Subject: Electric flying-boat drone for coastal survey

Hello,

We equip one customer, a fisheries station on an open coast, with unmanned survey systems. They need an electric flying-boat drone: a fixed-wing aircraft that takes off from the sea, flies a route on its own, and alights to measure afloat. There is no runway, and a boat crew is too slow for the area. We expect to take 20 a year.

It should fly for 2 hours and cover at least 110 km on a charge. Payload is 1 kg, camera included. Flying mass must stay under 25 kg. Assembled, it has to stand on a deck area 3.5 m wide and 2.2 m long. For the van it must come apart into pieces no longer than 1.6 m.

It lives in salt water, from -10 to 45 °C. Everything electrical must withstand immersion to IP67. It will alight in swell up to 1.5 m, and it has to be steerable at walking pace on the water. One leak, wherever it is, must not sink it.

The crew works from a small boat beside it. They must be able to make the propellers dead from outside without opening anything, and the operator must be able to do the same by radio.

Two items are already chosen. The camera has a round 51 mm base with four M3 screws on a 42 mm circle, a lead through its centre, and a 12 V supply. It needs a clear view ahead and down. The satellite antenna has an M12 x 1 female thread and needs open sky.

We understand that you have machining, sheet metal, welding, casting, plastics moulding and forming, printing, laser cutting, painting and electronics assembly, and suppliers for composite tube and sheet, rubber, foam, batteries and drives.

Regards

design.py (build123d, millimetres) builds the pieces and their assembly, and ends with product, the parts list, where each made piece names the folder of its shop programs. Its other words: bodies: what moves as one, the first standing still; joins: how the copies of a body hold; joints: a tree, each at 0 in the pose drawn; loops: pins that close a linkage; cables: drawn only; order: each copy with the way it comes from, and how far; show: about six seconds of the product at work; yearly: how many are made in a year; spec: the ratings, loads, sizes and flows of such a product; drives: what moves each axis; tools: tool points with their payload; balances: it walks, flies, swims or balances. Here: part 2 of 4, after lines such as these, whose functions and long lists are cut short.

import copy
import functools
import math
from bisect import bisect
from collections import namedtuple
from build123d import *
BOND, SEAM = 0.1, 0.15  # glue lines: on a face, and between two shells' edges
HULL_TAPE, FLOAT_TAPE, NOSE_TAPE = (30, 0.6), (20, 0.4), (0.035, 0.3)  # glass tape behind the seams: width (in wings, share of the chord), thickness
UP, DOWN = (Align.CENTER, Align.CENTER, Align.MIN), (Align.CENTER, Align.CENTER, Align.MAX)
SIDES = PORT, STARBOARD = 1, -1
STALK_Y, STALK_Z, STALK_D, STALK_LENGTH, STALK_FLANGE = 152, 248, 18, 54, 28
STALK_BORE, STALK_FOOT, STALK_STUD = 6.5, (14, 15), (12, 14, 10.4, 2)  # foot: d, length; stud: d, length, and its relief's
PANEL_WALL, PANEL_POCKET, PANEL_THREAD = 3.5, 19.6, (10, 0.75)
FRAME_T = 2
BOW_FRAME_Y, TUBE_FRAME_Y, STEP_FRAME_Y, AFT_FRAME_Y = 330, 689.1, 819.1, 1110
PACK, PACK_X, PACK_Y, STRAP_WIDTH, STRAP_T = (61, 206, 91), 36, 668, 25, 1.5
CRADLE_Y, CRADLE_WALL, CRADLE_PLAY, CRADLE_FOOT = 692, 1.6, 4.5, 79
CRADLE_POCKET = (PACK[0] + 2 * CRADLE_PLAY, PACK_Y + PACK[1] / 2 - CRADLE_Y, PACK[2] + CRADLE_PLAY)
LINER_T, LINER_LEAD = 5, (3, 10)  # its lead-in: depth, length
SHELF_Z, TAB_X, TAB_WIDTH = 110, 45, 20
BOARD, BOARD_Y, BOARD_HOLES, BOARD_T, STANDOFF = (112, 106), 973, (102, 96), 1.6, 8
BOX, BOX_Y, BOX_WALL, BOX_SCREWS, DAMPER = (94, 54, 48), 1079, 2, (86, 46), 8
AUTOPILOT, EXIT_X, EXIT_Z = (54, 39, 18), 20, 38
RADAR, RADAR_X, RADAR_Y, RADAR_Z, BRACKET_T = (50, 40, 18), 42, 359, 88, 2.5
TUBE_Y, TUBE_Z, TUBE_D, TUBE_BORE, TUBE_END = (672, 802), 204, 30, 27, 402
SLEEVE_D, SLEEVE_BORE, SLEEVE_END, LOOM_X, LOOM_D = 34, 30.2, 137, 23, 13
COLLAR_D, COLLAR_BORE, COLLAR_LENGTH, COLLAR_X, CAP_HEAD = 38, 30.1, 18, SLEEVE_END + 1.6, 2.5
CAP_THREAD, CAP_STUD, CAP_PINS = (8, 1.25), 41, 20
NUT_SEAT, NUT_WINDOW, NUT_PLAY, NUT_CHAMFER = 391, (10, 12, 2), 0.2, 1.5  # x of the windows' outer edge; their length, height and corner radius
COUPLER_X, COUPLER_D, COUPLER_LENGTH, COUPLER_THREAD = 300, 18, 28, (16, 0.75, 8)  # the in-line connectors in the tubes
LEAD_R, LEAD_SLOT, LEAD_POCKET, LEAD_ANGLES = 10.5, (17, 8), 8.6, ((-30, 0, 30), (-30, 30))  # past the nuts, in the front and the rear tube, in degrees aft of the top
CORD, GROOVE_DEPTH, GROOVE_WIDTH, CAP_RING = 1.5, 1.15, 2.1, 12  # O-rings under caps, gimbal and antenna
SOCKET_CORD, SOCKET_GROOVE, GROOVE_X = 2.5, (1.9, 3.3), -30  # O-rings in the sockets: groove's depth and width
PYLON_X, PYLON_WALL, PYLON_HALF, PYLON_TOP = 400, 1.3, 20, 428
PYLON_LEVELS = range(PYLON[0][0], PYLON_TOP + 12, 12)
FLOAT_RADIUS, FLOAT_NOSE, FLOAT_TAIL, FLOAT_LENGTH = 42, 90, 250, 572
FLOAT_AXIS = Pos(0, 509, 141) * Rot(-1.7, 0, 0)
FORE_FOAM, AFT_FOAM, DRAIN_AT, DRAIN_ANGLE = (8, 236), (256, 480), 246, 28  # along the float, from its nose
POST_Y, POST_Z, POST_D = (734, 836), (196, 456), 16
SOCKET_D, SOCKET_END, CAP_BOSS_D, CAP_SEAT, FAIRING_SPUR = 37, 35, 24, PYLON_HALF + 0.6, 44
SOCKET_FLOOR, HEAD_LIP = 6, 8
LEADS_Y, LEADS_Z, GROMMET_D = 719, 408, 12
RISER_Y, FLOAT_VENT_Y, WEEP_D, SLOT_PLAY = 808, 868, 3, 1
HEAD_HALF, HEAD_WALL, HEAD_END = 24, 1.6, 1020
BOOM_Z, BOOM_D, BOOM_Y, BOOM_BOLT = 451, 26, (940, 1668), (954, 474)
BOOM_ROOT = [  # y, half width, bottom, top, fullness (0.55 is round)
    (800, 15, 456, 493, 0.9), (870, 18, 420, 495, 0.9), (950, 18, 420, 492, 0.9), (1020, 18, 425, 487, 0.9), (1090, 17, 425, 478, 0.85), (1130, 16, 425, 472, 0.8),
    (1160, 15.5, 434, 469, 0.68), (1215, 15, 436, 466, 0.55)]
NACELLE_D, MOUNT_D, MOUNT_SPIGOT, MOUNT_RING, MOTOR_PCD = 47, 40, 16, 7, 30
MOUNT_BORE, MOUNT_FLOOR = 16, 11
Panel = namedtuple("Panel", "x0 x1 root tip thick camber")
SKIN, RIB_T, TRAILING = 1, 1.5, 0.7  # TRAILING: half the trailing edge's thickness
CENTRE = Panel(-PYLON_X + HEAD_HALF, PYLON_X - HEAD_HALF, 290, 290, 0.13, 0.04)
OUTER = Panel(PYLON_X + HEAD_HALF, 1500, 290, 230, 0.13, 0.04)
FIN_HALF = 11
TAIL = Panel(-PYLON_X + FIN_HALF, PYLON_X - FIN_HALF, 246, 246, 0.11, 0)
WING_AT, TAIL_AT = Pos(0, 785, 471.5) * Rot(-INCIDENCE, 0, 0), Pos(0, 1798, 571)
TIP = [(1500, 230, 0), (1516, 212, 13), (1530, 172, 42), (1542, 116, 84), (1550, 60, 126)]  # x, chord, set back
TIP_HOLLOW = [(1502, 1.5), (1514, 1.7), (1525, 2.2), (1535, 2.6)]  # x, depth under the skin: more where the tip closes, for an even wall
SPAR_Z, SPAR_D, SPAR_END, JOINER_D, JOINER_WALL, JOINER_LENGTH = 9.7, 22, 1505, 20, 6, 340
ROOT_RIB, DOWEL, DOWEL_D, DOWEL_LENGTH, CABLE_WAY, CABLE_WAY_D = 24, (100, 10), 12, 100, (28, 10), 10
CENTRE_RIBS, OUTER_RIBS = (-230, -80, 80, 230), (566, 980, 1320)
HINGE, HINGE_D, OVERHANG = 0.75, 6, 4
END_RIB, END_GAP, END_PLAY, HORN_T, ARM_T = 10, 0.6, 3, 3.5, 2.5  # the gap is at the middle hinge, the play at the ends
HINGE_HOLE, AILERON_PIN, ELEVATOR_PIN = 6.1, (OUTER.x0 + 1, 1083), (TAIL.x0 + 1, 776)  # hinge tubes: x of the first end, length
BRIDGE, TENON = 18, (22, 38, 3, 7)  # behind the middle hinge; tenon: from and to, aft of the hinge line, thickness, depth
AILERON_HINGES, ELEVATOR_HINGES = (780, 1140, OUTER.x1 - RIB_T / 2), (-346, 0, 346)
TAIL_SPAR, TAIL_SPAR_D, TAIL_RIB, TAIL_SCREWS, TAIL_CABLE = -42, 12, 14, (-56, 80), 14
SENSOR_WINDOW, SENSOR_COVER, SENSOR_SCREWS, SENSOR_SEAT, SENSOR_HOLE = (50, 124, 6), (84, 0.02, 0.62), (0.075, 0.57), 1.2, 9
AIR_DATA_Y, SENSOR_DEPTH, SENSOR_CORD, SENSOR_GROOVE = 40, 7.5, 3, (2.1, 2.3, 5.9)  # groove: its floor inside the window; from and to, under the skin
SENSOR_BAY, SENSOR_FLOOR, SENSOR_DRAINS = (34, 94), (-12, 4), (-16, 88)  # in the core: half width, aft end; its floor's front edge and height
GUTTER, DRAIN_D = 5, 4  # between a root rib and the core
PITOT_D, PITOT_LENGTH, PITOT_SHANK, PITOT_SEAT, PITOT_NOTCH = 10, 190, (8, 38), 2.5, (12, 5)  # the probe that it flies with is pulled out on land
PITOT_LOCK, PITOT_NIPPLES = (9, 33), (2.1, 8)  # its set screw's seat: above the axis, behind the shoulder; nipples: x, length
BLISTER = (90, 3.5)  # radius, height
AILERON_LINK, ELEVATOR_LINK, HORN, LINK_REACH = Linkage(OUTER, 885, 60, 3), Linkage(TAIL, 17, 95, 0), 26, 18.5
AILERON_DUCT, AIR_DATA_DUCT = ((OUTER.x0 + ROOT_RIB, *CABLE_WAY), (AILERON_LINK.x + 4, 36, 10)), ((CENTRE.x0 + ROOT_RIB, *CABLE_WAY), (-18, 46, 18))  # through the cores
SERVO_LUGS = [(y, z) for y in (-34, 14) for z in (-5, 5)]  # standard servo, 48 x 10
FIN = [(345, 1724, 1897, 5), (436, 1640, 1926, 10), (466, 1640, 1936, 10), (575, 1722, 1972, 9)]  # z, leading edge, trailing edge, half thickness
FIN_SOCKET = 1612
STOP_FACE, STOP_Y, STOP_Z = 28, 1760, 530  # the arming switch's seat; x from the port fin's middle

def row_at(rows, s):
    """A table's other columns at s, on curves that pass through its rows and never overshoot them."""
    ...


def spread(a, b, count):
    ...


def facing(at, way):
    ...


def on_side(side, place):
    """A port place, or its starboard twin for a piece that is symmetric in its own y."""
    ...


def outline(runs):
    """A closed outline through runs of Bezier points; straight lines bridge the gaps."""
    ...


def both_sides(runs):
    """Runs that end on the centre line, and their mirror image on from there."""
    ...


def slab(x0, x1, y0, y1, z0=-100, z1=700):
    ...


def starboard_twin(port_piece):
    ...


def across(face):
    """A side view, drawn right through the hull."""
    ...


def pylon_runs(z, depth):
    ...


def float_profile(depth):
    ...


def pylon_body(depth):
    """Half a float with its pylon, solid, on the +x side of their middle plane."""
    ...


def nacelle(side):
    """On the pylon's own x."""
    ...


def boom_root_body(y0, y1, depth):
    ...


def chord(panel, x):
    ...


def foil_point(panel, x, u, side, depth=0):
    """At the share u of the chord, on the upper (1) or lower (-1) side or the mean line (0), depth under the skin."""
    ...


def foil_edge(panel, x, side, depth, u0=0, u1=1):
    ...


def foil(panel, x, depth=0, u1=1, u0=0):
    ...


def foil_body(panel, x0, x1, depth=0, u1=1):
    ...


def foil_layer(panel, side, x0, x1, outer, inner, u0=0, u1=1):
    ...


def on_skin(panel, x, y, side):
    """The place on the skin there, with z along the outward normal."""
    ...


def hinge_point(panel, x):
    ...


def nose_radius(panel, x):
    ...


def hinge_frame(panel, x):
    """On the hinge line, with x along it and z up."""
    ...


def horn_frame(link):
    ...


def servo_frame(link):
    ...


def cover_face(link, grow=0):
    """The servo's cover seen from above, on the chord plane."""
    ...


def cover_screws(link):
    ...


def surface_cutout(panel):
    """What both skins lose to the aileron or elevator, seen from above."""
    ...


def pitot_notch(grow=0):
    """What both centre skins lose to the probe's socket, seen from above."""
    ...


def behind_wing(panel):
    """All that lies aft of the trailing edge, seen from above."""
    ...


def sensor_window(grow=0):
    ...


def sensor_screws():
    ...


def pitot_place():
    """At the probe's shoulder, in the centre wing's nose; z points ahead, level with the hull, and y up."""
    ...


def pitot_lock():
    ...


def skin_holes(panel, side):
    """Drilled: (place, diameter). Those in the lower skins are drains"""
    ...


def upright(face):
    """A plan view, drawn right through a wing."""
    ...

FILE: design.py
def make_pack_cradle():
    """Holds both packs' aft ends, where no hand reaches, with room for them to swell. Its origin is under their ends."""
    width, length, height = CRADLE_POCKET
    half = PACK_X + width / 2 + CRADLE_WALL
    with BuildPart() as cradle:
        add(slab(-half, half, -length, CRADLE_WALL, 0, height + CRADLE_WALL))
        add(slab(-CRADLE_FOOT, CRADLE_FOOT, -length, CRADLE_WALL, 0, 2))
        with Locations(*((side * PACK_X, 0) for side in SIDES)):
            Box(width, length, height, align=(Align.CENTER, Align.MAX, Align.MIN), mode=Mode.SUBTRACT)
        with BuildSketch(Plane.YZ):
            with Locations(*((-length / 2, z * height) for z in (0.28, 0.72))):
                SlotOverall(56, 30)
        extrude(amount=half, both=True, mode=Mode.SUBTRACT)
    return cradle.part


def make_cradle_liner():
    """Soft sponge on a pocket's sides and roof, skived at the mouth; it is drawn into the pack."""
    (width, length, height), (depth, lead) = CRADLE_POCKET, LINER_LEAD
    with BuildPart() as liner:
        Box(width, length, height, align=(Align.CENTER, Align.MAX, Align.MIN))
        for y, wall in ((0, LINER_T), (lead - length, LINER_T), (-length, LINER_T - depth)):
            with BuildSketch(Plane.XZ.offset(-y)):
                Rectangle(width - 2 * wall, height - wall, align=(Align.CENTER, Align.MIN))
        loft(ruled=True, mode=Mode.SUBTRACT)
    return liner.part


def make_radar_bracket():
    """Bonded behind the bow frame; the radar lies in it face down, and looks through the hull's bottom."""
    (width, length, _), back = RADAR, RADAR_Y - BOW_FRAME_Y - FRAME_T - BOND
    front = -length / 2 - BRACKET_T
    with BuildPart() as bracket:
        with BuildSketch(Plane.YZ):
            Polygon((front, 4), (front, -BRACKET_T), (back - BRACKET_T, -24), (back, -24), (back, 4), align=None)
        extrude(amount=width / 2 + BRACKET_T, both=True)
        add(slab(-width / 2, width / 2, front - 1, back - BRACKET_T, -30, -BRACKET_T), mode=Mode.SUBTRACT)
        Box(width + 0.6, length + 0.6, 5, align=UP, mode=Mode.SUBTRACT)
        Box(width - 10, length - 6, 2 * BRACKET_T, align=DOWN, mode=Mode.SUBTRACT)
    return bracket.part


def board_holes():
    return [(x * BOARD_HOLES[0] / 2, BOARD_Y + y * BOARD_HOLES[1] / 2) for x in SIDES for y in SIDES]


def make_avionics_shelf():
    y0, y1 = STEP_FRAME_Y + FRAME_T + BOND, AFT_FRAME_Y - BOND
    with BuildPart() as shelf:
        with BuildSketch():
            Polygon((-84, y0), (84, y0), (84, 980), (68, y1), (-68, y1), (-84, 980), align=None)
            with Locations(*((side * TAB_X, (y0 + y1) / 2) for side in SIDES)):
                Rectangle(TAB_WIDTH, y1 - y0 + 2 * (FRAME_T + BOND))
            with Locations(*board_holes()):
                Circle(1.7, mode=Mode.SUBTRACT)
            with Locations((0, BOARD_Y)):
                RectangleRounded(76, 56, 10, mode=Mode.SUBTRACT)
            with Locations((0, BOX_Y)):
                SlotOverall(90, 18, mode=Mode.SUBTRACT)
        extrude(amount=FRAME_T)
    return shelf.part


def box_exits():
    return [facing((x, BOX_WALL / 2 - BOX[1] / 2, EXIT_Z), (0, -1, 0)) for x in (-EXIT_X, 0, EXIT_X)]


def make_avionics_box():
    length, width, height = BOX
    with BuildPart() as box:
        with BuildSketch():
            RectangleRounded(length, width, 4)
        extrude(amount=height)
        with BuildSketch(Plane.XY.offset(BOX_WALL)):
            Rectangle(length - 2 * BOX_WALL, width - 2 * BOX_WALL)
            with GridLocations(*BOX_SCREWS, 2, 2):
                RectangleRounded(7, 7, 3, mode=Mode.SUBTRACT)
                with GridLocations(3, 3, 2, 2):
                    Rectangle(3, 3, mode=Mode.SUBTRACT)
        extrude(amount=height, mode=Mode.SUBTRACT)
        with Locations((0, 0, height)):
            with GridLocations(*BOX_SCREWS, 2, 2):
                Hole(0.85, 7)
        with Locations(*box_exits()):
            Hole(GROMMET_D / 2, 4)
    return box.part


def make_avionics_lid():
    with BuildPart() as lid:
        with BuildSketch():
            RectangleRounded(*BOX[:2], 4)
        extrude(amount=BOX_WALL)
        with BuildSketch():
            Rectangle(BOX_SCREWS[0] - 10, BOX[1] - 2 * BOX_WALL - 0.6)
            Rectangle(BOX_SCREWS[0] - 13, BOX[1] - 2 * BOX_WALL - 3.6, mode=Mode.SUBTRACT)
        extrude(amount=-2)
        with Locations((0, 0, BOX_WALL)):
            with GridLocations(*BOX_SCREWS, 2, 2):
                Hole(1.3)
    return lid.part


def make_power_board():
    with BuildPart() as board:
        with BuildSketch():
            Rectangle(*BOARD)
            with GridLocations(*BOARD_HOLES, 2, 2):
                Circle(1.6, mode=Mode.SUBTRACT)
        extrude(amount=BOARD_T)
    return board.part


def make_antenna_stalk():
    (foot_d, foot), (stud_d, stud, relief_d, relief), top = STALK_FOOT, STALK_STUD, STALK_LENGTH
    with BuildPart() as stalk:
        with BuildSketch(Plane.XZ):
            Polygon((0, -foot), (foot_d / 2 - 0.5, -foot), (foot_d / 2, 0.5 - foot), (foot_d / 2, 0), (STALK_D / 2, 0), (STALK_D / 2, top - 8), (STALK_FLANGE / 2, top - 3),
                    (STALK_FLANGE / 2, top), (relief_d / 2, top), (relief_d / 2, top + relief), (stud_d / 2, top + relief), (stud_d / 2, top + stud - 1),
                    (stud_d / 2 - 1, top + stud), (0, top + stud), align=None)  # M12 x 1 for the antenna
        revolve(axis=Axis.Z)
        Hole(STALK_BORE / 2)
    return stalk.part


# ---------------------------------------------------------------- cross tubes

def make_hull_sleeve():
    with BuildPart() as sleeve:
        with BuildSketch(Plane.YZ):
            Circle(SLEEVE_D / 2)
            Circle(SLEEVE_BORE / 2, mode=Mode.SUBTRACT)
        extrude(amount=SLEEVE_END, both=True)
        with Locations(*(facing((side * LOOM_X, 0, 0), (0, 1, 0)) for side in SIDES)):
            Cylinder(LOOM_D / 2, 20, align=UP, mode=Mode.SUBTRACT)
    return sleeve.part


def make_cross_tube():
    """Roll-wrapped carbon tube; its maker cuts it, drills it for the cables, and routs the nuts' windows, which lie behind the sockets' O-rings."""
    with BuildPart() as tube:
        with BuildSketch(Plane.YZ):
            Circle(TUBE_D / 2)
            Circle(TUBE_BORE / 2, mode=Mode.SUBTRACT)
        extrude(amount=TUBE_END, both=True)
        chamfer(tube.edges().filter_by(GeomType.CIRCLE).group_by(SortBy.RADIUS)[-1], 0.6)
        with Locations(*(facing((side * LOOM_X, 0, 0), (0, 1, 0)) for side in SIDES)):
            Cylinder(LOOM_D / 2, 20, align=UP, mode=Mode.SUBTRACT)
        with BuildSketch(Plane.XZ):
            with Locations(*((side * (NUT_SEAT - NUT_WINDOW[0] / 2), 0) for side in SIDES)):
                RectangleRounded(*NUT_WINDOW)
        extrude(amount=TUBE_D, both=True, mode=Mode.SUBTRACT)
    return tube.part


def make_collar():
    """Laminate, so that no metal lies on the carbon. It is bonded on the tube in a jig that squeezes the sleeve's seal to 1.6; its set screw holds it while the glue cures."""
    with BuildPart() as collar:
        Cylinder(COLLAR_D / 2, COLLAR_LENGTH, align=UP)
        Hole(COLLAR_BORE / 2)
        chamfer(collar.edges().filter_by(GeomType.CIRCLE), 0.5)
        with Locations(facing((0, 0, COLLAR_LENGTH / 2), (1, 0, 0))):
            Cylinder(2, COLLAR_D, align=UP, mode=Mode.SUBTRACT)  # M4
    return collar.part


def lead_spot(angle):
    """From a tube's axis: aft, and up."""
    return LEAD_R * math.sin(math.radians(angle)), LEAD_R * math.cos(math.radians(angle))


def make_tube_nut():
    """Lies across the tube in its two windows, shut in by the pylon's socket, and takes the cap's stud. Its x points up, its z outboard"""
    thickness, width, _ = NUT_WINDOW
    with BuildPart() as bar:
        with BuildSketch():
            Circle((TUBE_D - NUT_PLAY) / 2)
            Rectangle(width - NUT_PLAY, TUBE_D, mode=Mode.INTERSECT)
        extrude(amount=NUT_PLAY - thickness)
        chamfer(bar.edges().filter_by(Axis.Y), NUT_CHAMFER)
        Hole(CAP_THREAD[0] / 2)  # M8
    return bar.part


def make_tube_cap():
    r = CAP_THREAD[0] / 2
    with BuildPart() as cap:
        with BuildSketch(Plane.XZ):
            Polygon((0, -CAP_STUD), (r - 1, -CAP_STUD), (r, 1 - CAP_STUD), (r, 0), (TUBE_D / 2, 0), (TUBE_D / 2, CAP_HEAD - 1), (TUBE_D / 2 - 1, CAP_HEAD), (0, CAP_HEAD), align=None)  # M8
        revolve(axis=Axis.Z)
        with Locations(*((side * CAP_PINS / 2, 0, CAP_HEAD) for side in SIDES)):
            Hole(1.25)  # for a pin spanner
    return cap.part


# ---------------------------------------------------------------- floats, pylons, booms and fins

def float_drain():
    """Beside the keel's tape, where the float is deepest."""
    out = Vector(-math.sin(math.radians(DRAIN_ANGLE)), 0, -math.cos(math.radians(DRAIN_ANGLE)))
    return FLOAT_AXIS * facing(Vector(0, DRAIN_AT, 0) + out * FLOAT_RADIUS, out)


def pylon_holes(inner):
    """Seen from the side, in the inner or the outer shell; the rear socket's is a slot."""
    d = (SOCKET_D if inner else CAP_BOSS_D) + 4 * BOND
    with BuildSketch() as holes:
        with Locations((TUBE_Y[0], TUBE_Z)):
            Circle(d / 2)
        with Locations((TUBE_Y[1], TUBE_Z)):
            SlotCenterToCenter(SLOT_PLAY, d)
        if inner:
            with Locations((LEADS_Y, LEADS_Z)):
                Circle(GROMMET_D / 2)
    return holes.faces()


@functools.cache
def pylon_blank():
    with BuildPart() as shell:
        add(pylon_body(0))
        add(pylon_body(PYLON_WALL), mode=Mode.SUBTRACT)
        add(slab(SEAM / 2, 60, 400, 1200, 0, PYLON_TOP), mode=Mode.INTERSECT)
    return shell.part


def pylon_shell(half, inner):
    with BuildPart() as shell:
        add(copy.deepcopy(pylon_blank()))
        for face in pylon_holes(inner):
            add(across(face), mode=Mode.SUBTRACT)
        if half == STARBOARD:
            with Locations(on_side(STARBOARD, float_drain())):
                Cylinder(5.1, 12, mode=Mode.SUBTRACT)
    return shell.part if half == PORT else starboard_twin(shell.part)


def make_port_outer_float_shell():
    return pylon_shell(PORT, False)


def make_port_inner_float_shell():
    return pylon_shell(STARBOARD, True)


def make_starboard_outer_float_shell():
    return pylon_shell(STARBOARD, False)


def make_starboard_inner_float_shell():
    return pylon_shell(PORT, True)


def make_float_tape():
    """Down the pylon's nose, round the float and up the pylon's tail."""
    width, thickness = FLOAT_TAPE
    with BuildPart() as tape:
        add(pylon_body(PYLON_WALL + BOND) & slab(-1, width / 2, 400, 1200, 0, PYLON_TOP - HEAD_LIP - 1))
        add(pylon_body(PYLON_WALL + BOND + thickness), mode=Mode.SUBTRACT)
        mirror(about=Plane.YZ)
    return tape.part


def float_foam(start, end):
    """Closed-cell foam fills each float ahead of and behind its drain, so that a holed float still floats; its y is the float's axis"""
    with BuildPart() as plug:
        with BuildSketch():
            add(float_profile(PYLON_WALL + 2 * BOND + FLOAT_TAPE[1]))
            with Locations((0, start)):
                Rectangle(FLOAT_RADIUS, end - start, align=Align.MIN, mode=Mode.INTERSECT)
        revolve(axis=Axis.Y)
    return plug.part


def make_fore_float_foam():
    return float_foam(*FORE_FOAM)


def make_aft_float_foam():
    return float_foam(*AFT_FOAM)


@functools.cache
def make_port_pylon_frame():
    """Ties both tube sockets to the two posts; the caps draw the tubes against its floors, which have a slot for the leads"""
    floor = TUBE_END - PYLON_X
    back = floor + SOCKET_FLOOR
    with BuildPart() as frame:
        with BuildSketch(Plane.YZ):
            with Locations((sum(TUBE_Y) / 2, TUBE_Z)):
                Rectangle(TUBE_Y[1] - TUBE_Y[0], 28)
        extrude(amount=2.5, both=True)
        with Locations(*((0, y, POST_Z[0] - 3) for y in POST_Y)):
            Cylinder(POST_D / 2 + 2.5, 36, align=UP)
        with BuildSketch(Plane.YZ):
            with Locations(((TUBE_Y[1] + POST_Y[1]) / 2, TUBE_Z + 4)):
                Rectangle(POST_Y[1] - TUBE_Y[1], 26)
        extrude(amount=4, both=True)
        for y in TUBE_Y:
            with BuildSketch(Plane.XY.offset(TUBE_Z)):
                Polygon((-SOCKET_END, y), (CAP_SEAT, y), (CAP_SEAT, y + CAP_BOSS_D / 2), (back, y + CAP_BOSS_D / 2), (back, y + SOCKET_D / 2),
                        (-SOCKET_END, y + SOCKET_D / 2), align=None)
            revolve(axis=Axis((0, y, TUBE_Z), (1, 0, 0)))
        with Locations(*(facing((-SOCKET_END, y, TUBE_Z), (-1, 0, 0)) for y in TUBE_Y)):
            Hole(SLEEVE_BORE / 2, SOCKET_END + floor)
            CounterSinkHole(CAP_THREAD[0] / 2 + 0.25, SLEEVE_BORE / 2 + 0.8, 60, 90)
        with Locations(*(facing((GROOVE_X, y, TUBE_Z), (1, 0, 0)) for y in TUBE_Y)):
            Cylinder(TUBE_D / 2 + SOCKET_GROOVE[0], SOCKET_GROOVE[1], mode=Mode.SUBTRACT)
        with Locations(*(facing((CAP_SEAT, y, TUBE_Z), (1, 0, 0)) for y in TUBE_Y)):
            Hole(CAP_RING / 2 + CORD + 0.1, GROOVE_DEPTH)
        with BuildSketch(Plane.YZ.offset(back)):
            with Locations(*((y, TUBE_Z) for y in TUBE_Y)):
                Rectangle(SOCKET_D, SOCKET_D / 2, align=(Align.CENTER, Align.MIN))  # room for the leads to turn
                Circle(CAP_THREAD[0] / 2 + 2.2, mode=Mode.SUBTRACT)
        extrude(amount=LEAD_POCKET, mode=Mode.SUBTRACT)
        slots = [(y, TUBE_Z + LEAD_R) for y in TUBE_Y]
        with BuildSketch(Plane.YZ.offset(floor)):
            with Locations(*slots):
                SlotOverall(*LEAD_SLOT)
        extrude(amount=SOCKET_FLOOR, mode=Mode.SUBTRACT)
        with BuildSketch(Plane.YZ.offset(floor + 2)):
            with Locations(*slots):
                Rectangle(LEAD_SLOT[0], SOCKET_D / 2, align=(Align.CENTER, Align.MIN))
        extrude(amount=SOCKET_FLOOR, mode=Mode.SUBTRACT)
        with Locations(*((0, y, POST_Z[0]) for y in POST_Y)):
            Cylinder(POST_D / 2 + BOND, 40, align=UP, mode=Mode.SUBTRACT)
    return frame.part


def make_starboard_pylon_frame():
    return starboard_twin(make_port_pylon_frame())


def make_socket_fairing():
    """A fillet round the socket, drawn out to a spur toward the other socket."""
    bore, length = SOCKET_D / 2 + 0.15, SOCKET_END - CAP_SEAT
    with BuildPart() as ring:
        with BuildSketch(Plane.XZ):
            with BuildLine():
                Polyline((bore + 1, length), (bore, length), (bore, 0), (bore + 5, 0), (bore + 5, 0.8))
                Bezier((bore + 5, 0.8), (bore + 1, 2), (bore + 1, length))
            make_face()
        revolve(axis=Axis.Z)
        for z, half, tip in ((0, 15, FAIRING_SPUR), (0.8, 15, FAIRING_SPUR), (length - 4, 7, bore + 6)):
            with BuildSketch(Plane.XY.offset(z)):
                Polygon((bore - 6, -half), (tip, -1), (tip, 1), (bore - 6, half), align=None)
        loft(ruled=True)
        Hole(bore)
    return ring.part


def head_body(depth):
    """Nacelle, wing stub, neck and boom fairing as one."""
    stub = Panel(0, 1, *CENTRE[2:])
    rings = [Wire.make_circle(d / 2 - depth, Plane(place)) for place, d in (
        (nacelle(PORT) * Pos(0, 0, -8 * depth), NACELLE_D), (nacelle(PORT) * Pos(0, 0, -30), NACELLE_D), (nacelle(PORT) * Pos(3, 0, -70), NACELLE_D - 5), (nacelle(PORT) * Pos(6, 2, -110), 28))]
    with BuildPart() as head:
        add(WING_AT * foil_body(stub, depth - HEAD_HALF, HEAD_HALF - depth, depth, 0.9 if depth else 1))
        add(Solid.make_loft(rings, ruled=True))
        add(Solid.extrude(Face(outline(both_sides(pylon_runs(PYLON_TOP, depth)))), (0, 0, 44)))
        add(boom_root_body(BOOM_ROOT[0][0], HEAD_END - depth, depth))
        split(bisect_by=Plane.XY.offset(PYLON_TOP + BOND + depth), keep=Keep.TOP)
    return head.part


def tongue(grow=0):
    """The boom root's tongue, which the cross bolt holds in the head."""
    y, z = BOOM_BOLT
    return slab(-5 - grow, 5 + grow, y - 8 - grow, HEAD_END + 1, z - 7.5 - grow, z + 6 + grow)


def boom_bolt(side):
    """The seat of its head or its nut."""
    return Plane((12 * side, *BOOM_BOLT), (0, 1, 0), (side, 0, 0)).location


@functools.cache
def make_port_pylon_head():
    """Its floor closes the float, with a lip into the pylon, a potted grommet and a membrane vent."""
    def lip(depth):
        pylon = Solid.make_loft([outline(both_sides(pylon_runs(z, PYLON_WALL + BOND + depth))) for z in PYLON_LEVELS])
        return pylon & slab(-30, 30, 600, 1100, PYLON_TOP - HEAD_LIP - depth, PYLON_TOP + 1 + depth)
    crosswise = lambda y, z: WING_AT * facing((0, y, z), (1, 0, 0))
    with BuildPart() as ribs:
        with Locations(crosswise(0, SPAR_Z)):
            Cylinder(JOINER_D / 2 + 3, 2 * HEAD_HALF - 1)
        with Locations(crosswise(*DOWEL)):
            Cylinder(DOWEL_D / 2 + 2.5, 2 * HEAD_HALF - 1)
        with Locations(*((0, y, PYLON_TOP + 1) for y in POST_Y)):
            Cylinder(POST_D / 2 + 2.5, 76, align=UP)
        with Locations(facing((0, BOOM_Y[0] - 2, BOOM_Z), (0, 1, 0))):
            Cylinder(BOOM_D / 2 + 2, HEAD_END - BOOM_Y[0] + 2, align=UP)
        add(tongue(2))
        with Locations(facing((0, *BOOM_BOLT), (1, 0, 0))):
            Cylinder(6.5, 40)
        with Locations(nacelle(PORT)):
            Cylinder(NACELLE_D / 2, MOUNT_SPIGOT + 3, align=DOWN)
    with BuildPart() as head:
        add(head_body(0))
        add(head_body(HEAD_WALL) - ribs.part, mode=Mode.SUBTRACT)
        add(lip(0) - lip(HEAD_WALL))
        with BuildSketch(Plane.XY.offset(PYLON_TOP + 1)):
            with Locations(*((0, y) for y in POST_Y)):
                Circle(POST_D / 2 + 2.5)
        extrude(amount=-12)
        with Locations(*((0, y, POST_Z[1]) for y in POST_Y)):
            Cylinder(POST_D / 2 + BOND, 50, align=DOWN, mode=Mode.SUBTRACT)
        for y, d in ((RISER_Y, GROMMET_D), (FLOAT_VENT_Y, 8)):
            with Locations((0, y, PYLON_TOP)):
                Hole(d / 2, 4)
        with Locations(facing((-PYLON_HALF, FLOAT_VENT_Y - 12, PYLON_TOP + 3), (1, 0, 0))):
            Hole(WEEP_D / 2, 5)
        with BuildSketch(Plane(WING_AT * Plane.YZ.location)):
            with Locations((0, SPAR_Z)):
                Circle(JOINER_D / 2 + 0.15)
            with Locations(DOWEL):
                SlotCenterToCenter(SLOT_PLAY, DOWEL_D + 0.3)
            with Locations(CABLE_WAY):
                Circle(CABLE_WAY_D / 2)
        extrude(amount=30, both=True, mode=Mode.SUBTRACT)
        with Locations(facing((0, HEAD_END, BOOM_Z), (0, 1, 0))):
            CounterBoreHole(9, BOOM_D / 2 + 0.15, HEAD_END - BOOM_Y[0] + 1, HEAD_END - BOOM_Y[0] + 6)
        add(tongue(0.25), mode=Mode.SUBTRACT)
        with Locations(boom_bolt(PORT)):
            Cylinder(4.6, 14, align=UP, mode=Mode.SUBTRACT)
            Hole(2.15, 30)
        with BuildSketch(Plane(boom_bolt(STARBOARD))):
            RegularPolygon(3.65, 6, major_radius=False)  # holds the nut
        extrude(amount=14, mode=Mode.SUBTRACT)
        with Locations(nacelle(PORT)):
            CounterBoreHole(8, MOUNT_D / 2 + 0.1, MOUNT_SPIGOT + 0.5, MOUNT_SPIGOT + 6)
        with Locations(*(nacelle(PORT) * place for place in mount_screws())):
            Cylinder(4.2, 3, align=UP, mode=Mode.SUBTRACT)
            Hole(2.15, 5)
    return head.part


def make_starboard_pylon_head():
    return starboard_twin(make_port_pylon_head())


def mount_screws():
    return [facing((side * (NACELLE_D / 2 - 1), 0, -MOUNT_SPIGOT / 2), (side, 0, 0)) for side in SIDES]


def make_motor_mount():
    with BuildPart() as mount:
        with BuildSketch(Plane.XZ):
            Polygon((MOUNT_BORE / 2, -MOUNT_SPIGOT), (MOUNT_D / 2 - 0.5, -MOUNT_SPIGOT), (MOUNT_D / 2, 0.5 - MOUNT_SPIGOT), (MOUNT_D / 2, 0), (NACELLE_D / 2, 0),
                    (NACELLE_D / 2, MOUNT_RING), (MOUNT_BORE / 2, MOUNT_RING), align=None)
        revolve(axis=Axis.Z)
        with Locations(facing((0, 0, -MOUNT_SPIGOT), (0, 0, -1))):
            with PolarLocations(MOTOR_PCD / 2, 4, 45):
                CounterBoreHole(2.25, 4, MOUNT_SPIGOT + MOUNT_RING - MOUNT_FLOOR)
        with Locations(facing((0, 0, -MOUNT_SPIGOT / 2), (1, 0, 0))):
            Cylinder(2, MOUNT_D + 2, mode=Mode.SUBTRACT)  # M4
    return mount.part


def make_boom_root():
    start, end = HEAD_END + 0.2, BOOM_ROOT[-1][0]
    with BuildPart() as root:
        add(boom_root_body(start, end, 0))
        add(boom_root_body(start + 8, end - 95, HEAD_WALL), mode=Mode.SUBTRACT)
        add(tongue())
        with Locations(facing((0, end, BOOM_Z), (0, 1, 0))):
            Hole(BOOM_D / 2 + BOND, end - start + 1)
        with Locations(facing((0, *BOOM_BOLT), (1, 0, 0))):
            Hole(2.15, 10)
    return root.part


def fin_body(depth):
    def section(z, front, back, half):
        blade = Panel(0, 1, back - front, back - front, 2 * half / (back - front), 0)
        return Pos(0, front + 0.3 * blade.root, z) * Rot(0, 90, 0) * (foil(blade, 0, depth, 0.88, 0.02) if depth else foil(blade, 0))
    return Solid.make_loft([section(*row) for row in FIN], ruled=True)


@functools.cache
def fin_blank():
    """Hollow, with the boom's socket at its root and the stabilizer's section at its top."""
    lengthwise = Axis((0, 0, BOOM_Z), (0, 1, 0))
    with BuildPart() as socket:
        with BuildSketch(Plane.XY.offset(BOOM_Z)):
            with BuildLine():
                Spline((BOOM_D / 2 + 1.6, BOOM_Y[1]), (12.5, 1700), (7.5, 1736), tangents=[(0, 1), (-0.17, 1)])
                Polyline((7.5, 1736), (0, 1736), (0, FIN_SOCKET), (BOOM_D / 2 + 1.6, FIN_SOCKET), (BOOM_D / 2 + 1.6, BOOM_Y[1]))
            make_face()
        revolve(axis=lengthwise)
    with BuildPart() as fin:
        add(fin_body(0))
        add(TAIL_AT * foil_body(TAIL, -FIN_HALF, FIN_HALF))
        add((fin_body(0.9) & slab(-15, 15, 1600, 2000, FIN[0][0] + 2, 556)) - slab(-15, 15, 1830, 1831.2, 380, 540), mode=Mode.SUBTRACT)
        with BuildSketch(Plane(TAIL_AT * Plane.YZ.location)):
            add(Face(Plane.YZ.to_local_coords(foil(TAIL, 0, 1.4, 0.9))))
            with Locations(*((y, 0) for y in TAIL_SCREWS)):
                Circle(5.5, mode=Mode.SUBTRACT)
        extrude(amount=FIN_HALF - 1.6, both=True, mode=Mode.SUBTRACT)
        add(socket.part)
        with Locations(facing((0, FIN_SOCKET, BOOM_Z), (0, 1, 0))):
            Cylinder(BOOM_D / 2 + BOND, BOOM_Y[1] - FIN_SOCKET, align=UP, mode=Mode.SUBTRACT)
            Cylinder(5.5, 150, align=UP, mode=Mode.SUBTRACT)
        with Locations(*(TAIL_AT * facing((FIN_HALF, y, 0), (1, 0, 0)) for y in TAIL_SCREWS)):
            CounterBoreHole(2.15, 4.2, 2, 30)
        with Locations(TAIL_AT * Pos(0, TAIL_CABLE, -12)):
            Box(12, 14, 12, mode=Mode.SUBTRACT)  # cable way
        with Locations(TAIL_AT * facing((-FIN_HALF, TAIL_CABLE, 0), (-1, 0, 0))):
            Hole(CABLE_WAY_D / 2, 5)
        with Locations((0, 1800, FIN[0][0])):
            Hole(WEEP_D / 2, 4)
    return fin.part


def stop_switch():
    """The arming switch's seat, outboard of the port fin; z points to port."""
    return facing((STOP_FACE, STOP_Y, STOP_Z), (1, 0, 0))


def make_port_fin():
    with BuildPart() as fin:
        add(copy.deepcopy(fin_blank()))
        with Locations(stop_switch()):
            Hole(PANEL_THREAD[0] / 2 + 0.5, STOP_FACE)
    return fin.part


def make_starboard_fin():
    return starboard_twin(fin_blank())


def make_switch_mount():
    """Holds the arming switch on the port fin, well behind the propeller; the switch's body reaches into the fin."""
    with BuildPart() as mount:
        with Locations(stop_switch()):
            Cone(18, 12, STOP_FACE, align=DOWN)
        add(fin_body(-BOND), mode=Mode.SUBTRACT)
        with Locations(stop_switch() * Pos(0, 0, -PANEL_WALL)):
            Cylinder(PANEL_POCKET / 2, STOP_FACE, align=DOWN, mode=Mode.SUBTRACT)
        with Locations(stop_switch()):
            Hole(PANEL_THREAD[0] / 2 + 0.2, STOP_FACE)
    return mount.part


# ---------------------------------------------------------------- wing and stabilizer

def wing_bolt_x(panel):
    return [panel.x0 + ROOT_RIB / 2] + [panel.x1 - ROOT_RIB / 2] * (panel == CENTRE)


def skin_openings(panel, side):
    """Windows in a skin, seen from above."""
    if side > 0:
        return [sensor_window()] * (panel == CENTRE)
    bolts = [Face(Wire.make_circle(7, Plane((x, DOWEL[0], 0)))) for x in wing_bolt_x(panel)] * (panel != TAIL)
    return bolts + [cover_face(link, 0.3) for link in (AILERON_LINK, ELEVATOR_LINK) if link.panel == panel]


def blister(depth):
    """The low fairing in the upper skin, over the servo."""
    radius, height = BLISTER
    with BuildPart() as dome:
        with BuildSketch(Plane.XZ):
            with Locations((0, height - radius)):
                Circle(radius - depth)
            with Locations((0, -6)):
                Rectangle(60, 20, align=Align.MIN, mode=Mode.INTERSECT)
        revolve(axis=Axis.Z)
    return on_skin(OUTER, AILERON_LINK.x + 20, 50, 1) * dome.part

@functools.cache
def skin(panel, side):
    """Both skins are bonded on the chord plane, at the nose and on a land at the trailing edge."""
    with BuildPart() as sheet:
        add(foil_layer(panel, side, panel.x0 + BOND, panel.x1 - BOND, 0, SKIN, 0, 1.004))
        add(upright(behind_wing(panel)), mode=Mode.SUBTRACT)
        add(slab(panel.x0 - 1, panel.x1 + 1, -100, 210, *sorted((SEAM / 2 * side, -5 * side))), mode=Mode.SUBTRACT)
        if (panel, side) == (OUTER, 1):
            add(blister(0) - foil_body(OUTER, AILERON_LINK.x - 120, AILERON_LINK.x + 160, SKIN / 2))
            add(blister(SKIN), mode=Mode.SUBTRACT)
        for face in [*skin_openings(panel, side), pitot_notch() if panel == CENTRE else surface_cutout(panel)]:
            add(upright(face), mode=Mode.SUBTRACT)
        for place, d in skin_holes(panel, side):
            with Locations(place):
                Cylinder(d / 2, 6, mode=Mode.SUBTRACT)
    return sheet.part


def make_centre_upper_skin():
    return skin(CENTRE, 1)


def make_centre_lower_skin():
    return skin(CENTRE, -1)


def make_port_upper_skin():
    return skin(OUTER, 1)


def make_port_lower_skin():
    return skin(OUTER, -1)


def make_starboard_upper_skin():
    return starboard_twin(skin(OUTER, 1))


def make_starboard_lower_skin():
    return starboard_twin(skin(OUTER, -1))


def make_stabilizer_upper_skin():
    return skin(TAIL, 1)


def make_stabilizer_lower_skin():
    return skin(TAIL, -1)


def nose_tape(panel, x0, x1):
    """Inside the leading edge, between the root ribs or the end ribs."""
    share, thickness = NOSE_TAPE
    def section(x):
        upper, lower = ([foil_edge(panel, x, side, SKIN + BOND + depth, 0, share) for depth in (0, thickness)] for side in (1, -1))
        return Wire([*upper, *lower, *(Edge.make_line(outer @ 1, inner @ 1) for outer, inner in (upper, lower))])
    with BuildPart() as tape:
        add(Solid.make_loft([section(x) for x in (x0 + 1, x1 - 1)], ruled=True))
    return tape.part


def make_centre_nose_tape():
    return nose_tape(CENTRE, PITOT_SHANK[0], CENTRE.x1 - ROOT_RIB)


def make_port_nose_tape():
    return nose_tape(OUTER, OUTER.x0 + ROOT_RIB, OUTER.x1)


def make_starboard_nose_tape():
    return starboard_twin(make_port_nose_tape())


def make_stabilizer_nose_tape():
    return nose_tape(TAIL, TAIL.x0 + TAIL_RIB, TAIL.x1 - TAIL_RIB)


def web_y(panel, x):
    """The middle of the web that closes the panel ahead of its control surface."""
    return hinge_point(panel, x).Y - nose_radius(panel, x) - 3


def rib(panel, x, tail="full"):
    """Flat, along the chord and up, from behind the nose tape. tail: full, short (it ends at the web), hinge (full, with the hinge tube's seat) or lug."""
    c, hinge = chord(panel, x), hinge_point(panel, x)
    with BuildPart() as plate:
        with BuildSketch():
            add(Face(Plane.YZ.offset(x).to_local_coords(foil(panel, x, SKIN + BOND, 0.94))))
            with Locations(((NOSE_TAPE[0] + 0.01 - 0.3) * c, 0)):
                Rectangle(40, 80, align=(Align.MAX, Align.CENTER), mode=Mode.SUBTRACT)
            if tail in ("short", "lug"):
                with Locations((web_y(panel, x) - RIB_T / 2 - BOND if tail == "short" else hinge.Y, 0)):
                    Rectangle(200, 80, align=(Align.MIN, Align.CENTER), mode=Mode.SUBTRACT)
            with Locations((hinge.Y, hinge.Z)):
                if tail == "lug":
                    Circle(nose_radius(panel, x))
                if tail in ("lug", "hinge"):
                    Circle(HINGE_HOLE / 2, mode=Mode.SUBTRACT)
                if (panel, tail) == (OUTER, "full"):
                    Circle(HINGE_D / 2 + 0.5, mode=Mode.SUBTRACT)
            with Locations((TAIL_SPAR, 0) if panel == TAIL else (0, SPAR_Z)):
                Circle((TAIL_SPAR_D if panel == TAIL else SPAR_D) / 2 + BOND, mode=Mode.SUBTRACT)
            for u, length in ((0.37, 0.24), (0.59, 0.12)) if panel == TAIL else ((0.15, 0.14), (0.48, 0.22)):
                with Locations(tuple(foil_point(panel, x, u, 0))[1:]):
                    SlotOverall(length * c, 0.42 * panel.thick * c, mode=Mode.SUBTRACT)
        extrude(amount=RIB_T / 2, both=True)
    return plate.part


def make_centre_rib():
    return rib(CENTRE, 0)


def make_inner_wing_rib():
    return rib(OUTER, OUTER_RIBS[0])


def make_middle_wing_rib():
    return rib(OUTER, OUTER_RIBS[1], "short")


def make_outer_wing_rib():
    return rib(OUTER, OUTER_RIBS[2], "short")


def make_inner_hinge_rib():
    return rib(OUTER, AILERON_HINGES[0], "hinge")


def make_middle_hinge_rib():
    return rib(OUTER, AILERON_HINGES[1], "lug")


def make_tip_rib():
    return rib(OUTER, AILERON_HINGES[2], "hinge")


def make_stabilizer_hinge_rib():
    return rib(TAIL, 0, "hinge")


def make_stabilizer_middle_rib():
    return rib(TAIL, 0, "lug")


def web_ends(panel, x0, x1):
    return [Vector(x, web_y(panel, x), 0) for x in (x0 + RIB_T / 2 + BOND, x1 - RIB_T / 2 - BOND)]


def web(panel, x0, x1):
    """Between two hinge ribs: x along it, z up from the chord plane."""
    a, b = web_ends(panel, x0, x1)
    height = lambda p, side: foil_point(panel, p.X, (p.Y + RIB_T / 2) / chord(panel, p.X) + 0.3, side).Z - side * (SKIN + BOND)
    with BuildPart() as strip:
        with BuildSketch(Plane.XZ):
            Polygon((0, height(a, -1)), ((b - a).length, height(b, -1)), ((b - a).length, height(b, 1)), (0, height(a, 1)), align=None)
        extrude(amount=RIB_T / 2, both=True)
    return strip.part


def web_place(panel, x0, x1):
    a, b = web_ends(panel, x0, x1)
    return Plane(a, b - a, (0, 0, 1)).location


def make_inner_aileron_web():
    return web(OUTER, *AILERON_HINGES[:2])


def make_outer_aileron_web():
    return web(OUTER, *AILERON_HINGES[1:])


def make_elevator_web():
    return web(TAIL, *ELEVATOR_HINGES[1:])


# The cores are poured into the lower skin and its frame under a waxed mould, round the waxed spar and waxed plugs for ducts, bays and gutters.
# The upper skin is bonded on them; they keep both skins from buckling, and float a capsized aircraft

def duct(start, end, d):
    way = Vector(end) - Vector(start)
    return Solid.make_cylinder(d / 2, way.length, Plane(start, z_dir=way))


def wing_core(panel, x0, x1, ribs):
    """Its bays are joined ahead of the ribs, behind the nose tape."""
    share, thickness = NOSE_TAPE
    def tape_end(x, grow):
        return x, (share + 0.005 - 0.3) * chord(panel, x) + grow
    nose = lambda grow: upright(Face(Wire.make_polygon([(x0, -200), (x1, -200), tape_end(x1, grow), tape_end(x0, grow)])))
    with BuildPart() as core:
        add(foil_body(panel, x0, x1, SKIN + BOND, 0.94) - nose(0))
        add(foil_body(panel, x0, x1, SKIN + 2 * BOND + thickness, 0.1) & nose(0))
        for x in ribs:
            add(slab(x - RIB_T / 2 - BOND, x + RIB_T / 2 + BOND, tape_end(x, 1)[1], 300), mode=Mode.SUBTRACT)
        add(duct((x0 - 1, 0, SPAR_Z), (x1 + 1, 0, SPAR_Z), SPAR_D + 2 * BOND), mode=Mode.SUBTRACT)
    return core.part


def make_centre_wing_core():
    (half, back), (sill, floor), end = SENSOR_BAY, SENSOR_FLOOR, CENTRE.x1 - ROOT_RIB - GUTTER
    with BuildPart() as core:
        add(wing_core(CENTRE, -end, end, CENTRE_RIBS))
        add(slab(-half, half, -100, sill), mode=Mode.SUBTRACT)
        add(slab(-half, half, sill, back, floor), mode=Mode.SUBTRACT)
        with Locations((0, SENSOR_DRAINS[1], floor)):
            Hole(DRAIN_D, 20)
        add(duct(*AIR_DATA_DUCT, CABLE_WAY_D), mode=Mode.SUBTRACT)
    return core.part


@functools.cache
def make_port_wing_core():
    x0, x1 = AILERON_HINGES[0], OUTER.x1
    with BuildPart() as core:
        add(wing_core(OUTER, OUTER.x0 + ROOT_RIB + GUTTER, x1 - RIB_T - BOND, OUTER_RIBS + AILERON_HINGES[:2]))
        add(upright(Face(Wire.make_polygon([*((x, web_y(OUTER, x) - RIB_T / 2 - BOND) for x in (x0, x1)), (x1, 300), (x0, 300)]))), mode=Mode.SUBTRACT)
        add(duct(hinge_point(OUTER, OUTER.x0), hinge_point(OUTER, x0), HINGE_D + 2), mode=Mode.SUBTRACT)
        add(upright(cover_face(AILERON_LINK, 3)), mode=Mode.SUBTRACT)
        add(duct(*AILERON_DUCT, CABLE_WAY_D), mode=Mode.SUBTRACT)
    return core.part


def make_starboard_wing_core():
    return starboard_twin(make_port_wing_core())


@functools.cache
def root_rib(panel):
    """Carries the spar, the dowel with its bolt, and the aileron's hinge tube; its root face is at the panel's x0"""
    root = Plane.YZ.offset(panel.x0)
    columns = [(0, SPAR_D), (DOWEL[0], DOWEL_D)] + [(hinge_point(panel, panel.x0).Y, HINGE_D + 2)] * (panel == OUTER)
    with BuildPart() as block:
        add(foil_body(panel, panel.x0, panel.x0 + ROOT_RIB, SKIN + BOND, 0.94))
        with BuildSketch(root.offset(2)):
            add(Face(root.to_local_coords(foil(panel, panel.x0, 2.8, 0.85))))
            for y, d in columns:
                with Locations((y, SPAR_Z)):
                    Rectangle(d + 6, 60, mode=Mode.SUBTRACT)
        extrude(amount=ROOT_RIB, mode=Mode.SUBTRACT)
        with BuildSketch(root):
            for spot, d in (((0, SPAR_Z), SPAR_D + 2 * BOND), (DOWEL, DOWEL_D + 2 * BOND), (CABLE_WAY, CABLE_WAY_D)):
                with Locations(spot):
                    if (panel, spot) == (OUTER, DOWEL):
                        SlotCenterToCenter(SLOT_PLAY, d)
                    else:
                        Circle(d / 2)
        extrude(amount=40, both=True, mode=Mode.SUBTRACT)
        with Locations(wing_bolt(wing_bolt_x(panel)[0])):
            Cylinder(6.4, 10, align=UP, mode=Mode.SUBTRACT)
            Hole(3.3, DOWEL_D + 5)
        if panel == OUTER:
            with Locations(hinge_frame(panel, panel.x0 - 1) * Plane.ZY.location):
                CounterBoreHole(HINGE_D / 2 + BOND, 5, 7, ROOT_RIB + 2)  # pliers reach the hinge tube's end
    return block.part


def wing_bolt(x):
    return facing((x, DOWEL[0], DOWEL[1] - DOWEL_D / 2 - 3), (0, 0, -1))


def make_starboard_centre_root_rib():
    return root_rib(CENTRE)


def make_port_centre_root_rib():
    return starboard_twin(root_rib(CENTRE))


def make_port_root_rib():
    return root_rib(OUTER)


def make_starboard_root_rib():
    return starboard_twin(root_rib(OUTER))


def make_wing_joiner():
    """Bonded in the centre spar, with no hole in it and anodised all over; it is meant to bend before the spars break"""
    with BuildPart() as joiner:
        with BuildSketch(Plane.YZ):
            Circle(JOINER_D / 2)
            Circle(JOINER_D / 2 - JOINER_WALL, mode=Mode.SUBTRACT)
        extrude(amount=JOINER_LENGTH / 2, both=True)
        chamfer(joiner.edges().filter_by(GeomType.CIRCLE).group_by(SortBy.RADIUS)[-1], 1)
    return joiner.part


def make_wing_dowel():
    """Sets the incidence, and is bolted to both panels to keep them on the pylon's head"""
    with BuildPart() as dowel:
        Cylinder(DOWEL_D / 2, DOWEL_LENGTH, rotation=(0, 90, 0))
        chamfer(dowel.edges().filter_by(GeomType.CIRCLE), 1)
        with GridLocations(2 * HEAD_HALF + ROOT_RIB, 0, 2, 1):
            Hole(3)  # M6
    return dowel.part


@functools.cache
def make_port_wing_tip():
    def section(x, c, back, depth=0):
        ends = (0.88 - back / 500, 0.01 + back / 900) if depth else ()
        return Pos(0, back, 0.05 * back) * foil(Panel(0, 1, c, c, OUTER.thick * (1 - back / 400), OUTER.camber), x, depth, *ends)
    with BuildPart() as tip:
        add(Solid.make_loft([section(*row) for row in TIP]))
        add(Solid.make_loft([section(x, *row_at(TIP, x), depth) for x, depth in TIP_HOLLOW]), mode=Mode.SUBTRACT)
        with Locations(facing((OUTER.x1, 0, SPAR_Z), (1, 0, 0))):
            Cylinder(SPAR_D / 2 + 0.15, 6, mode=Mode.SUBTRACT)
        with Locations(hinge_frame(OUTER, OUTER.x1) * Plane.YZ.location):
            Cylinder(HINGE_D / 2 + 0.5, 6, mode=Mode.SUBTRACT)
    return tip.part


def make_starboard_wing_tip():
    return starboard_twin(make_port_wing_tip())


def surface_section(panel, x, wall):
    """A round nose about the hinge, and two tangents to the trailing edge."""
    centre, r = hinge_point(panel, x), nose_radius(panel, x) - wall
    reach = foil_point(panel, x, 1, 0) - centre
    taper = math.asin((r + wall - TRAILING) / reach.length)
    aft, up = reach.normalized(), Vector(1, 0, 0).cross(reach.normalized())
    touch = [centre + (aft * math.sin(taper) + up * side * math.cos(taper)) * r for side in SIDES]
    end = [centre + reach * (0.88 if wall else 1) + up * side * (0.4 if wall else TRAILING) for side in SIDES]
    return Wire([Edge.make_three_point_arc(touch[0], centre - aft * r, touch[1]), *Wire.make_polygon([touch[1], end[1], end[0], touch[0]], close=False).edges()])


def surface(panel, x0, x1, link=None):
    """One length of aileron or elevator between two hinge ribs: hollow, ribbed, and free on the hinge tube.
    The one with the horn bridges the middle hinge, which locates both, and its tenon is bonded in the other; their far ends are free to grow."""
    lug, gap = (AILERON_HINGES if panel == OUTER else ELEVATOR_HINGES)[1], RIB_T / 2 + END_GAP
    x0, x1 = (x + way * (gap if x == lug else RIB_T / 2 + END_PLAY) for x, way in ((x0, 1), (x1, -1)))
    piece = lambda a, b, wall: Solid.make_loft([surface_section(panel, x, wall) for x in (a, b)], ruled=True)
    along_chord = lambda x: hinge_frame(panel, x) * Rot(-6 * (panel == OUTER), 0, 0)
    start, end, thickness, depth = TENON
    tenon = lambda grow: along_chord(lug) * slab(-gap - depth - grow, gap + depth + grow, start - grow, end + grow, -thickness / 2 - grow, thickness / 2 + grow)
    with BuildPart() as flap:
        if link:
            add(piece(min(x0, lug - gap + BOND), max(x1, lug + gap - BOND), 0))
            add(slab(lug - gap, lug + gap, 0, hinge_point(panel, lug).Y + BRIDGE), mode=Mode.SUBTRACT)
            add(tenon(0))
        else:
            add(piece(x0, x1, 0))
            add(tenon(BOND), mode=Mode.SUBTRACT)
        horns = [link.x + (HORN_T - ARM_T) / 2] if link else []  # a horn stands on a rib
        ribs = sorted([x0 + END_RIB - 2, *horns, *(x for x in spread(x0, x1, 4)[1:3] if all(abs(x - h) > 30 for h in horns)), x1 - END_RIB + 2])
        for a, b in zip(ribs, ribs[1:]):
            if b - a > END_RIB:
                add(piece(a + 2, b - 2, 0.9), mode=Mode.SUBTRACT)
        if link:
            with BuildSketch(Plane(horn_frame(link) * Plane.YZ.offset(-ARM_T / 2).location)):
                Polygon((5, -1), (4.5, -12), (-3.5, 2.5 - HORN), (4.2, -HORN - 1.2), (26, -2), (26, -1), align=None)
                with Locations((0, -HORN)):
                    Circle(4.5)
                    Circle(1.1, mode=Mode.SUBTRACT)
            extrude(amount=HORN_T)
        with Locations(hinge_frame(panel, x0) * Plane.YZ.location):
            Cylinder(HINGE_D / 2 + 0.125, 800, mode=Mode.SUBTRACT)
        with Locations(along_chord(x0) * Plane.YZ.location * Pos(14, 0)):
            Cylinder(2, 800, mode=Mode.SUBTRACT)  # drain
    return flap.part


@functools.cache
def make_port_inner_aileron():
    return surface(OUTER, *AILERON_HINGES[:2], AILERON_LINK)


@functools.cache
def make_port_outer_aileron():
    return surface(OUTER, *AILERON_HINGES[1:])


def make_starboard_inner_aileron():
    return starboard_twin(make_port_inner_aileron())


def make_starboard_outer_aileron():
    return starboard_twin(make_port_outer_aileron())


def make_port_elevator():
    return surface(TAIL, *ELEVATOR_HINGES[1:], ELEVATOR_LINK)


def make_starboard_elevator():
    return surface(TAIL, *ELEVATOR_HINGES[:2])


def cover_layer(link, outer, inner, grow):
    return foil_layer(link.panel, -1, link.x - 30, link.x + 70, outer, inner, 0.12, 0.72) & upright(cover_face(link, grow))


@functools.cache
def servo_surround(link):
    """Bonded inside the lower skin; the cover is screwed to it"""
    with BuildPart() as frame:
        add(cover_layer(link, SKIN + BOND, 3.4, 2.5))
        add(upright(cover_face(link, -4)), mode=Mode.SUBTRACT)
        with Locations(*(place * Pos(0, 0, -2) for place in cover_screws(link))):
            Cylinder(3, 6.5, align=DOWN)
        with Locations(*cover_screws(link)):
            Hole(0.85, 7.2)
    return frame.part


@functools.cache
def servo_cover(link):
    """Carries the servo on two posts"""
    with BuildPart() as cover:
        add(cover_layer(link, 0, SKIN + BOND, 0))
        for y in (-34, 14):
            add(servo_frame(link) * slab(12.5, 20.5, y - 3.5, y + 3.5, -22, 8.5) & foil_body(link.panel, link.x - 30, link.x + 70, 0.4, 0.9))
        with Locations(*(servo_frame(link) * facing((12.5, y, z), (-1, 0, 0)) for y, z in SERVO_LUGS)):
            Hole(0.85, 9)
        with Locations(servo_frame(link) * Pos(0, 0, -14)):
            Box(4.5, 32, 14, mode=Mode.SUBTRACT)
        with Locations(*cover_screws(link)):
            Hole(1.25, 3)
    return cover.part


def make_port_servo_frame():
    return servo_surround(AILERON_LINK)


def make_starboard_servo_frame():
    return starboard_twin(servo_surround(AILERON_LINK))


def make_elevator_servo_frame():
    return servo_surround(ELEVATOR_LINK)


def make_port_servo_cover():
    return servo_cover(AILERON_LINK)


def make_starboard_servo_cover():
    return starboard_twin(servo_cover(AILERON_LINK))


def make_elevator_servo_cover():
    return servo_cover(ELEVATOR_LINK)


def sensor_band(outer, inner, top, bottom):
    """Round the window: between two outlines, and two depths under the skin."""
    return (foil_layer(CENTRE, 1, -40, 40, top, bottom, 0.07, 0.6) & upright(sensor_window(outer))) - upright(sensor_window(inner))


def make_sensor_cover():
    """Its skirt seals sideways in the frame's window, so that its two screws have no gasket to squeeze."""
    (width, u0, u1), (floor, top, bottom) = SENSOR_COVER, SENSOR_GROOVE
    with BuildPart() as cover:
        add(foil_layer(CENTRE, 1, -width / 2, width / 2, -1.8, -0.3, u0, u1))
        add(sensor_band(-0.4, -floor - 1.5, -0.8, SENSOR_DEPTH - 0.3))
        add(sensor_band(1, -floor, top, bottom), mode=Mode.SUBTRACT)
        with Locations(on_skin(CENTRE, 0, AIR_DATA_Y, 1) * Pos(0, 0, 0.9)):
            Box(30, 30, 3.3, align=DOWN)
        with Locations(*(place * Pos(0, 0, SENSOR_SEAT) for place in sensor_screws())):
            Cylinder(3.2, SENSOR_SEAT + 1.3, align=DOWN)
            Cylinder(2.3, 2, align=UP, mode=Mode.SUBTRACT)
            Hole(1.25, 4)
    return cover.part


def make_sensor_gasket():
    """Sponge cord round the cover's skirt, squeezed by 30%: it is drawn into the frame"""
    floor, top, bottom = SENSOR_GROOVE
    with BuildPart() as cord:
        add(sensor_band(SENSOR_CORD - floor, -floor, (top + bottom - SENSOR_CORD) / 2, (top + bottom + SENSOR_CORD) / 2))
    return cord.part


def make_sensor_frame():
    """Bonded inside the upper skin; its nose is the pitot probe's socket, and its window lays both hoses open"""
    (d, length), (seat, lock) = PITOT_SHANK, PITOT_LOCK
    with BuildPart() as socket:
        add(foil_body(CENTRE, -d, d, SKIN + BOND, 0.9))
        add(foil_layer(CENTRE, 1, -20, 20, 0, 2.4, NOSE_TAPE[0], 0.3), mode=Mode.SUBTRACT)
        add(foil_body(CENTRE, -d, d) & upright(pitot_notch(-0.2)))
        add(pitot_place() * slab(-20, 20, -30, 30, -length, 0), mode=Mode.INTERSECT)
        add(pitot_place() * slab(-20, 20, seat, 30, -length - 1, 5 - lock), mode=Mode.SUBTRACT)
    with BuildPart() as frame:
        add(foil_layer(CENTRE, 1, -30, 30, SKIN + BOND, SENSOR_DEPTH, 0.04, 0.61))
        add(upright(sensor_window()), mode=Mode.SUBTRACT)
        add(socket.part)
        with Locations(pitot_place()):
            CounterSinkHole(d / 2 + 0.15, d / 2 + 0.45, length + 1, 90)
        with Locations(pitot_lock()):
            CounterBoreHole(1.6, 2, 4.2, seat)
        with Locations(*(place * Pos(0, 0, -1.4) for place in sensor_screws())):
            Cylinder(3.5, 9, align=DOWN)
        with Locations(*(place * Pos(0, 0, -1.3) for place in sensor_screws())):
            Cylinder(3.4, 1, align=UP, mode=Mode.SUBTRACT)
            Hole(0.85, 8)
    return frame.part


def make_port_stabilizer_end():
    """The fin's two screws go into its inserts"""
    end = Plane.YZ.offset(TAIL.x1)
    with BuildPart() as block:
        add(foil_body(TAIL, TAIL.x1 - TAIL_RIB, TAIL.x1, SKIN + BOND, 0.94))
        with Locations(*(end.location * Pos(y, 0) for y in TAIL_SCREWS)):
            Hole(2.5, 12)
        with Locations(end.location * Pos(TAIL_SPAR, 0)):
            Hole(TAIL_SPAR_D / 2 + BOND, 20)
        with Locations(hinge_frame(TAIL, TAIL.x1) * Plane.YZ.location):
            Hole(HINGE_D / 2 + BOND, 20)
        with BuildSketch(end):
            with Locations((28, 0)):
                SlotOverall(80, 13)
        extrude(amount=-TAIL_RIB, mode=Mode.SUBTRACT)
    return block.part


def make_starboard_stabilizer_end():
    return starboard_twin(make_port_stabilizer_end())



def screw(d, length, head_d, head_h, domed=False):
    with BuildPart() as bolt:
        Cylinder(head_d / 2, head_h, align=UP)
        fillet(bolt.edges().sort_by(Axis.Z)[-1], head_h * (0.8 if domed else 0.1))
        Cylinder(d / 2, length, align=DOWN)
        with BuildSketch(Plane.XY.offset(head_h)):
            RegularPolygon(0.3 * d, 6, major_radius=False)
        extrude(amount=-0.6 * head_h, mode=Mode.SUBTRACT)
    return bolt.part


def button_screw(d, length):
    """ISO 7380"""
    return screw(d, length, {3: 5.7, 4: 7.6, 6: 10.5}[d], 0.55 * d, domed=True)


def cap_screw(d, length):
    """ISO 4762"""
    return screw(d, length, {2: 3.8, 3: 5.5, 4: 7}[d], d)


def tapping_screw(length):
    with BuildPart() as bolt:
        with BuildSketch(Plane.XZ):
            Polygon((0, -length), (0.2, -length), (1.1, 1.75 - length), (1.1, 0), (2.1, 0), (2.1, 1), (1.4, 1.8), (0, 1.8), align=None)
        revolve(axis=Axis.Z)
    return bolt.part


def nut(d, flats, height):
    with BuildPart() as hexagon:
        with BuildSketch():
            RegularPolygon(flats / 2, 6, major_radius=False)
            Circle(d / 2, mode=Mode.SUBTRACT)
        extrude(amount=height)
    return hexagon.part


def lock_nut(d, flats, height, whole):
    """ISO 10511"""
    with BuildPart() as hexagon:
        add(nut(d, flats, height))
        Cylinder(0.47 * flats, whole, align=UP)
        Hole(d / 2)
    return hexagon.part


def ring(outer, bore, length, align=UP):
    with BuildPart() as tube:
        Cylinder(outer / 2, length, align=align)
        if bore:
            Hole(bore / 2)
    return tube.part


def o_ring(bore, cord=CORD):
    with BuildPart() as seal:
        Torus((bore + cord) / 2, cord / 2)
    return seal.part


def spar(x0, x1):
    """Roll-wrapped carbon tube; a ply of glass inside keeps the carbon off the aluminium joiner."""
    with BuildPart() as tube:
        with BuildSketch(Plane.YZ.offset(x0)):
            Circle(SPAR_D / 2)
            Circle(JOINER_D / 2 + 0.1, mode=Mode.SUBTRACT)
        extrude(amount=x1 - x0)
    return tube.part


def hinge_tube(length):
    """The hinge's pin: it goes in dry, and a spot of sealant at one end keeps it there."""
    with BuildPart() as tube:
        Cylinder(HINGE_D / 2, length, align=UP)
        chamfer(tube.edges().filter_by(GeomType.CIRCLE), 0.6)
        Hole(HINGE_D / 2 - 1)
    return tube.part


def coupler_socket():
    """The tube's half of an in-line connector; its keyed nose is threaded for the plug's sleeve."""
    d, _, nose = COUPLER_THREAD
    with BuildPart() as half:
        Cylinder(COUPLER_D / 2, COUPLER_LENGTH, align=DOWN)
        chamfer(half.edges().sort_by(Axis.Z)[0], 2)
        Cylinder(d / 2, nose, align=UP)
        chamfer(half.edges().sort_by(Axis.Z)[-1], 0.5)
    return half.part


def coupler_plug():
    d, _, nose = COUPLER_THREAD
    with BuildPart() as half:
        Cylinder(COUPLER_D / 2, COUPLER_LENGTH, align=UP)
        chamfer(half.edges().sort_by(Axis.Z)[-1], 2)
        Cylinder(d / 2, nose + 2, align=UP, mode=Mode.SUBTRACT)
    return half.part


def make_pitot_probe():
    """Total pressure at its tip, static pressure at four holes behind it; a flat on its shank takes the set screw."""
    (d, length), tip, (x, nipple) = PITOT_SHANK, PITOT_LENGTH, PITOT_NIPPLES
    with BuildPart() as probe:
        with BuildSketch(Plane.XZ):
            Polygon((0, -length), (d / 2 - 0.5, -length), (d / 2, 0.5 - length), (d / 2, 0), (PITOT_D / 2, 0), (PITOT_D / 2, tip - 75), (2.5, tip - 60), (2.5, tip - 2), (1.5, tip),
                    (0.75, tip), (0.75, tip - 10), (0, tip - 10), align=None)
        revolve(axis=Axis.Z)
        add(slab(-d, d, d / 2 - 0.5, d, -length, 5 - PITOT_LOCK[1]), mode=Mode.SUBTRACT)
        with Locations(*(facing((0, 0, tip - 35), way) for way in ((1, 1, 0), (1, -1, 0)))):
            Cylinder(0.4, 6, mode=Mode.SUBTRACT)
        with Locations(*((side * x, 0, -length) for side in SIDES)):
            Cylinder(1.2, nipple, align=DOWN)
    return probe.part


def make_height_radar():
    """Its lens looks down."""
    with BuildPart() as radar:
        add(module(*RADAR))
        Cylinder(15, 2, align=DOWN)
    return radar.part


def module(length, width, height, radius=2):
    with BuildPart() as case:
        Box(length, width, height, align=UP)
        fillet(case.edges().filter_by(Axis.Z), radius)
    return case.part


def strap(width, *corners):
    """A loop in y and z, round those corners."""
    with BuildPart() as band:
        with BuildSketch(Plane.YZ):
            Polygon(*corners, align=None)
            offset(amount=STRAP_T)
            Polygon(*corners, align=None, mode=Mode.SUBTRACT)
        extrude(amount=width / 2, both=True)
    return band.part


def make_pack_strap():
    """Lengthwise round pack, cradle and tray. It stays in the tray's slots, and is opened and drawn tight on the pack's front end, under the hatch."""
    roof = CRADLE_POCKET[2] + CRADLE_WALL
    return strap(STRAP_WIDTH, (-PACK[1], -FRAME_T), (CRADLE_WALL, -FRAME_T), (CRADLE_WALL, roof), (-CRADLE_POCKET[1], roof), (-PACK[1], PACK[2]))
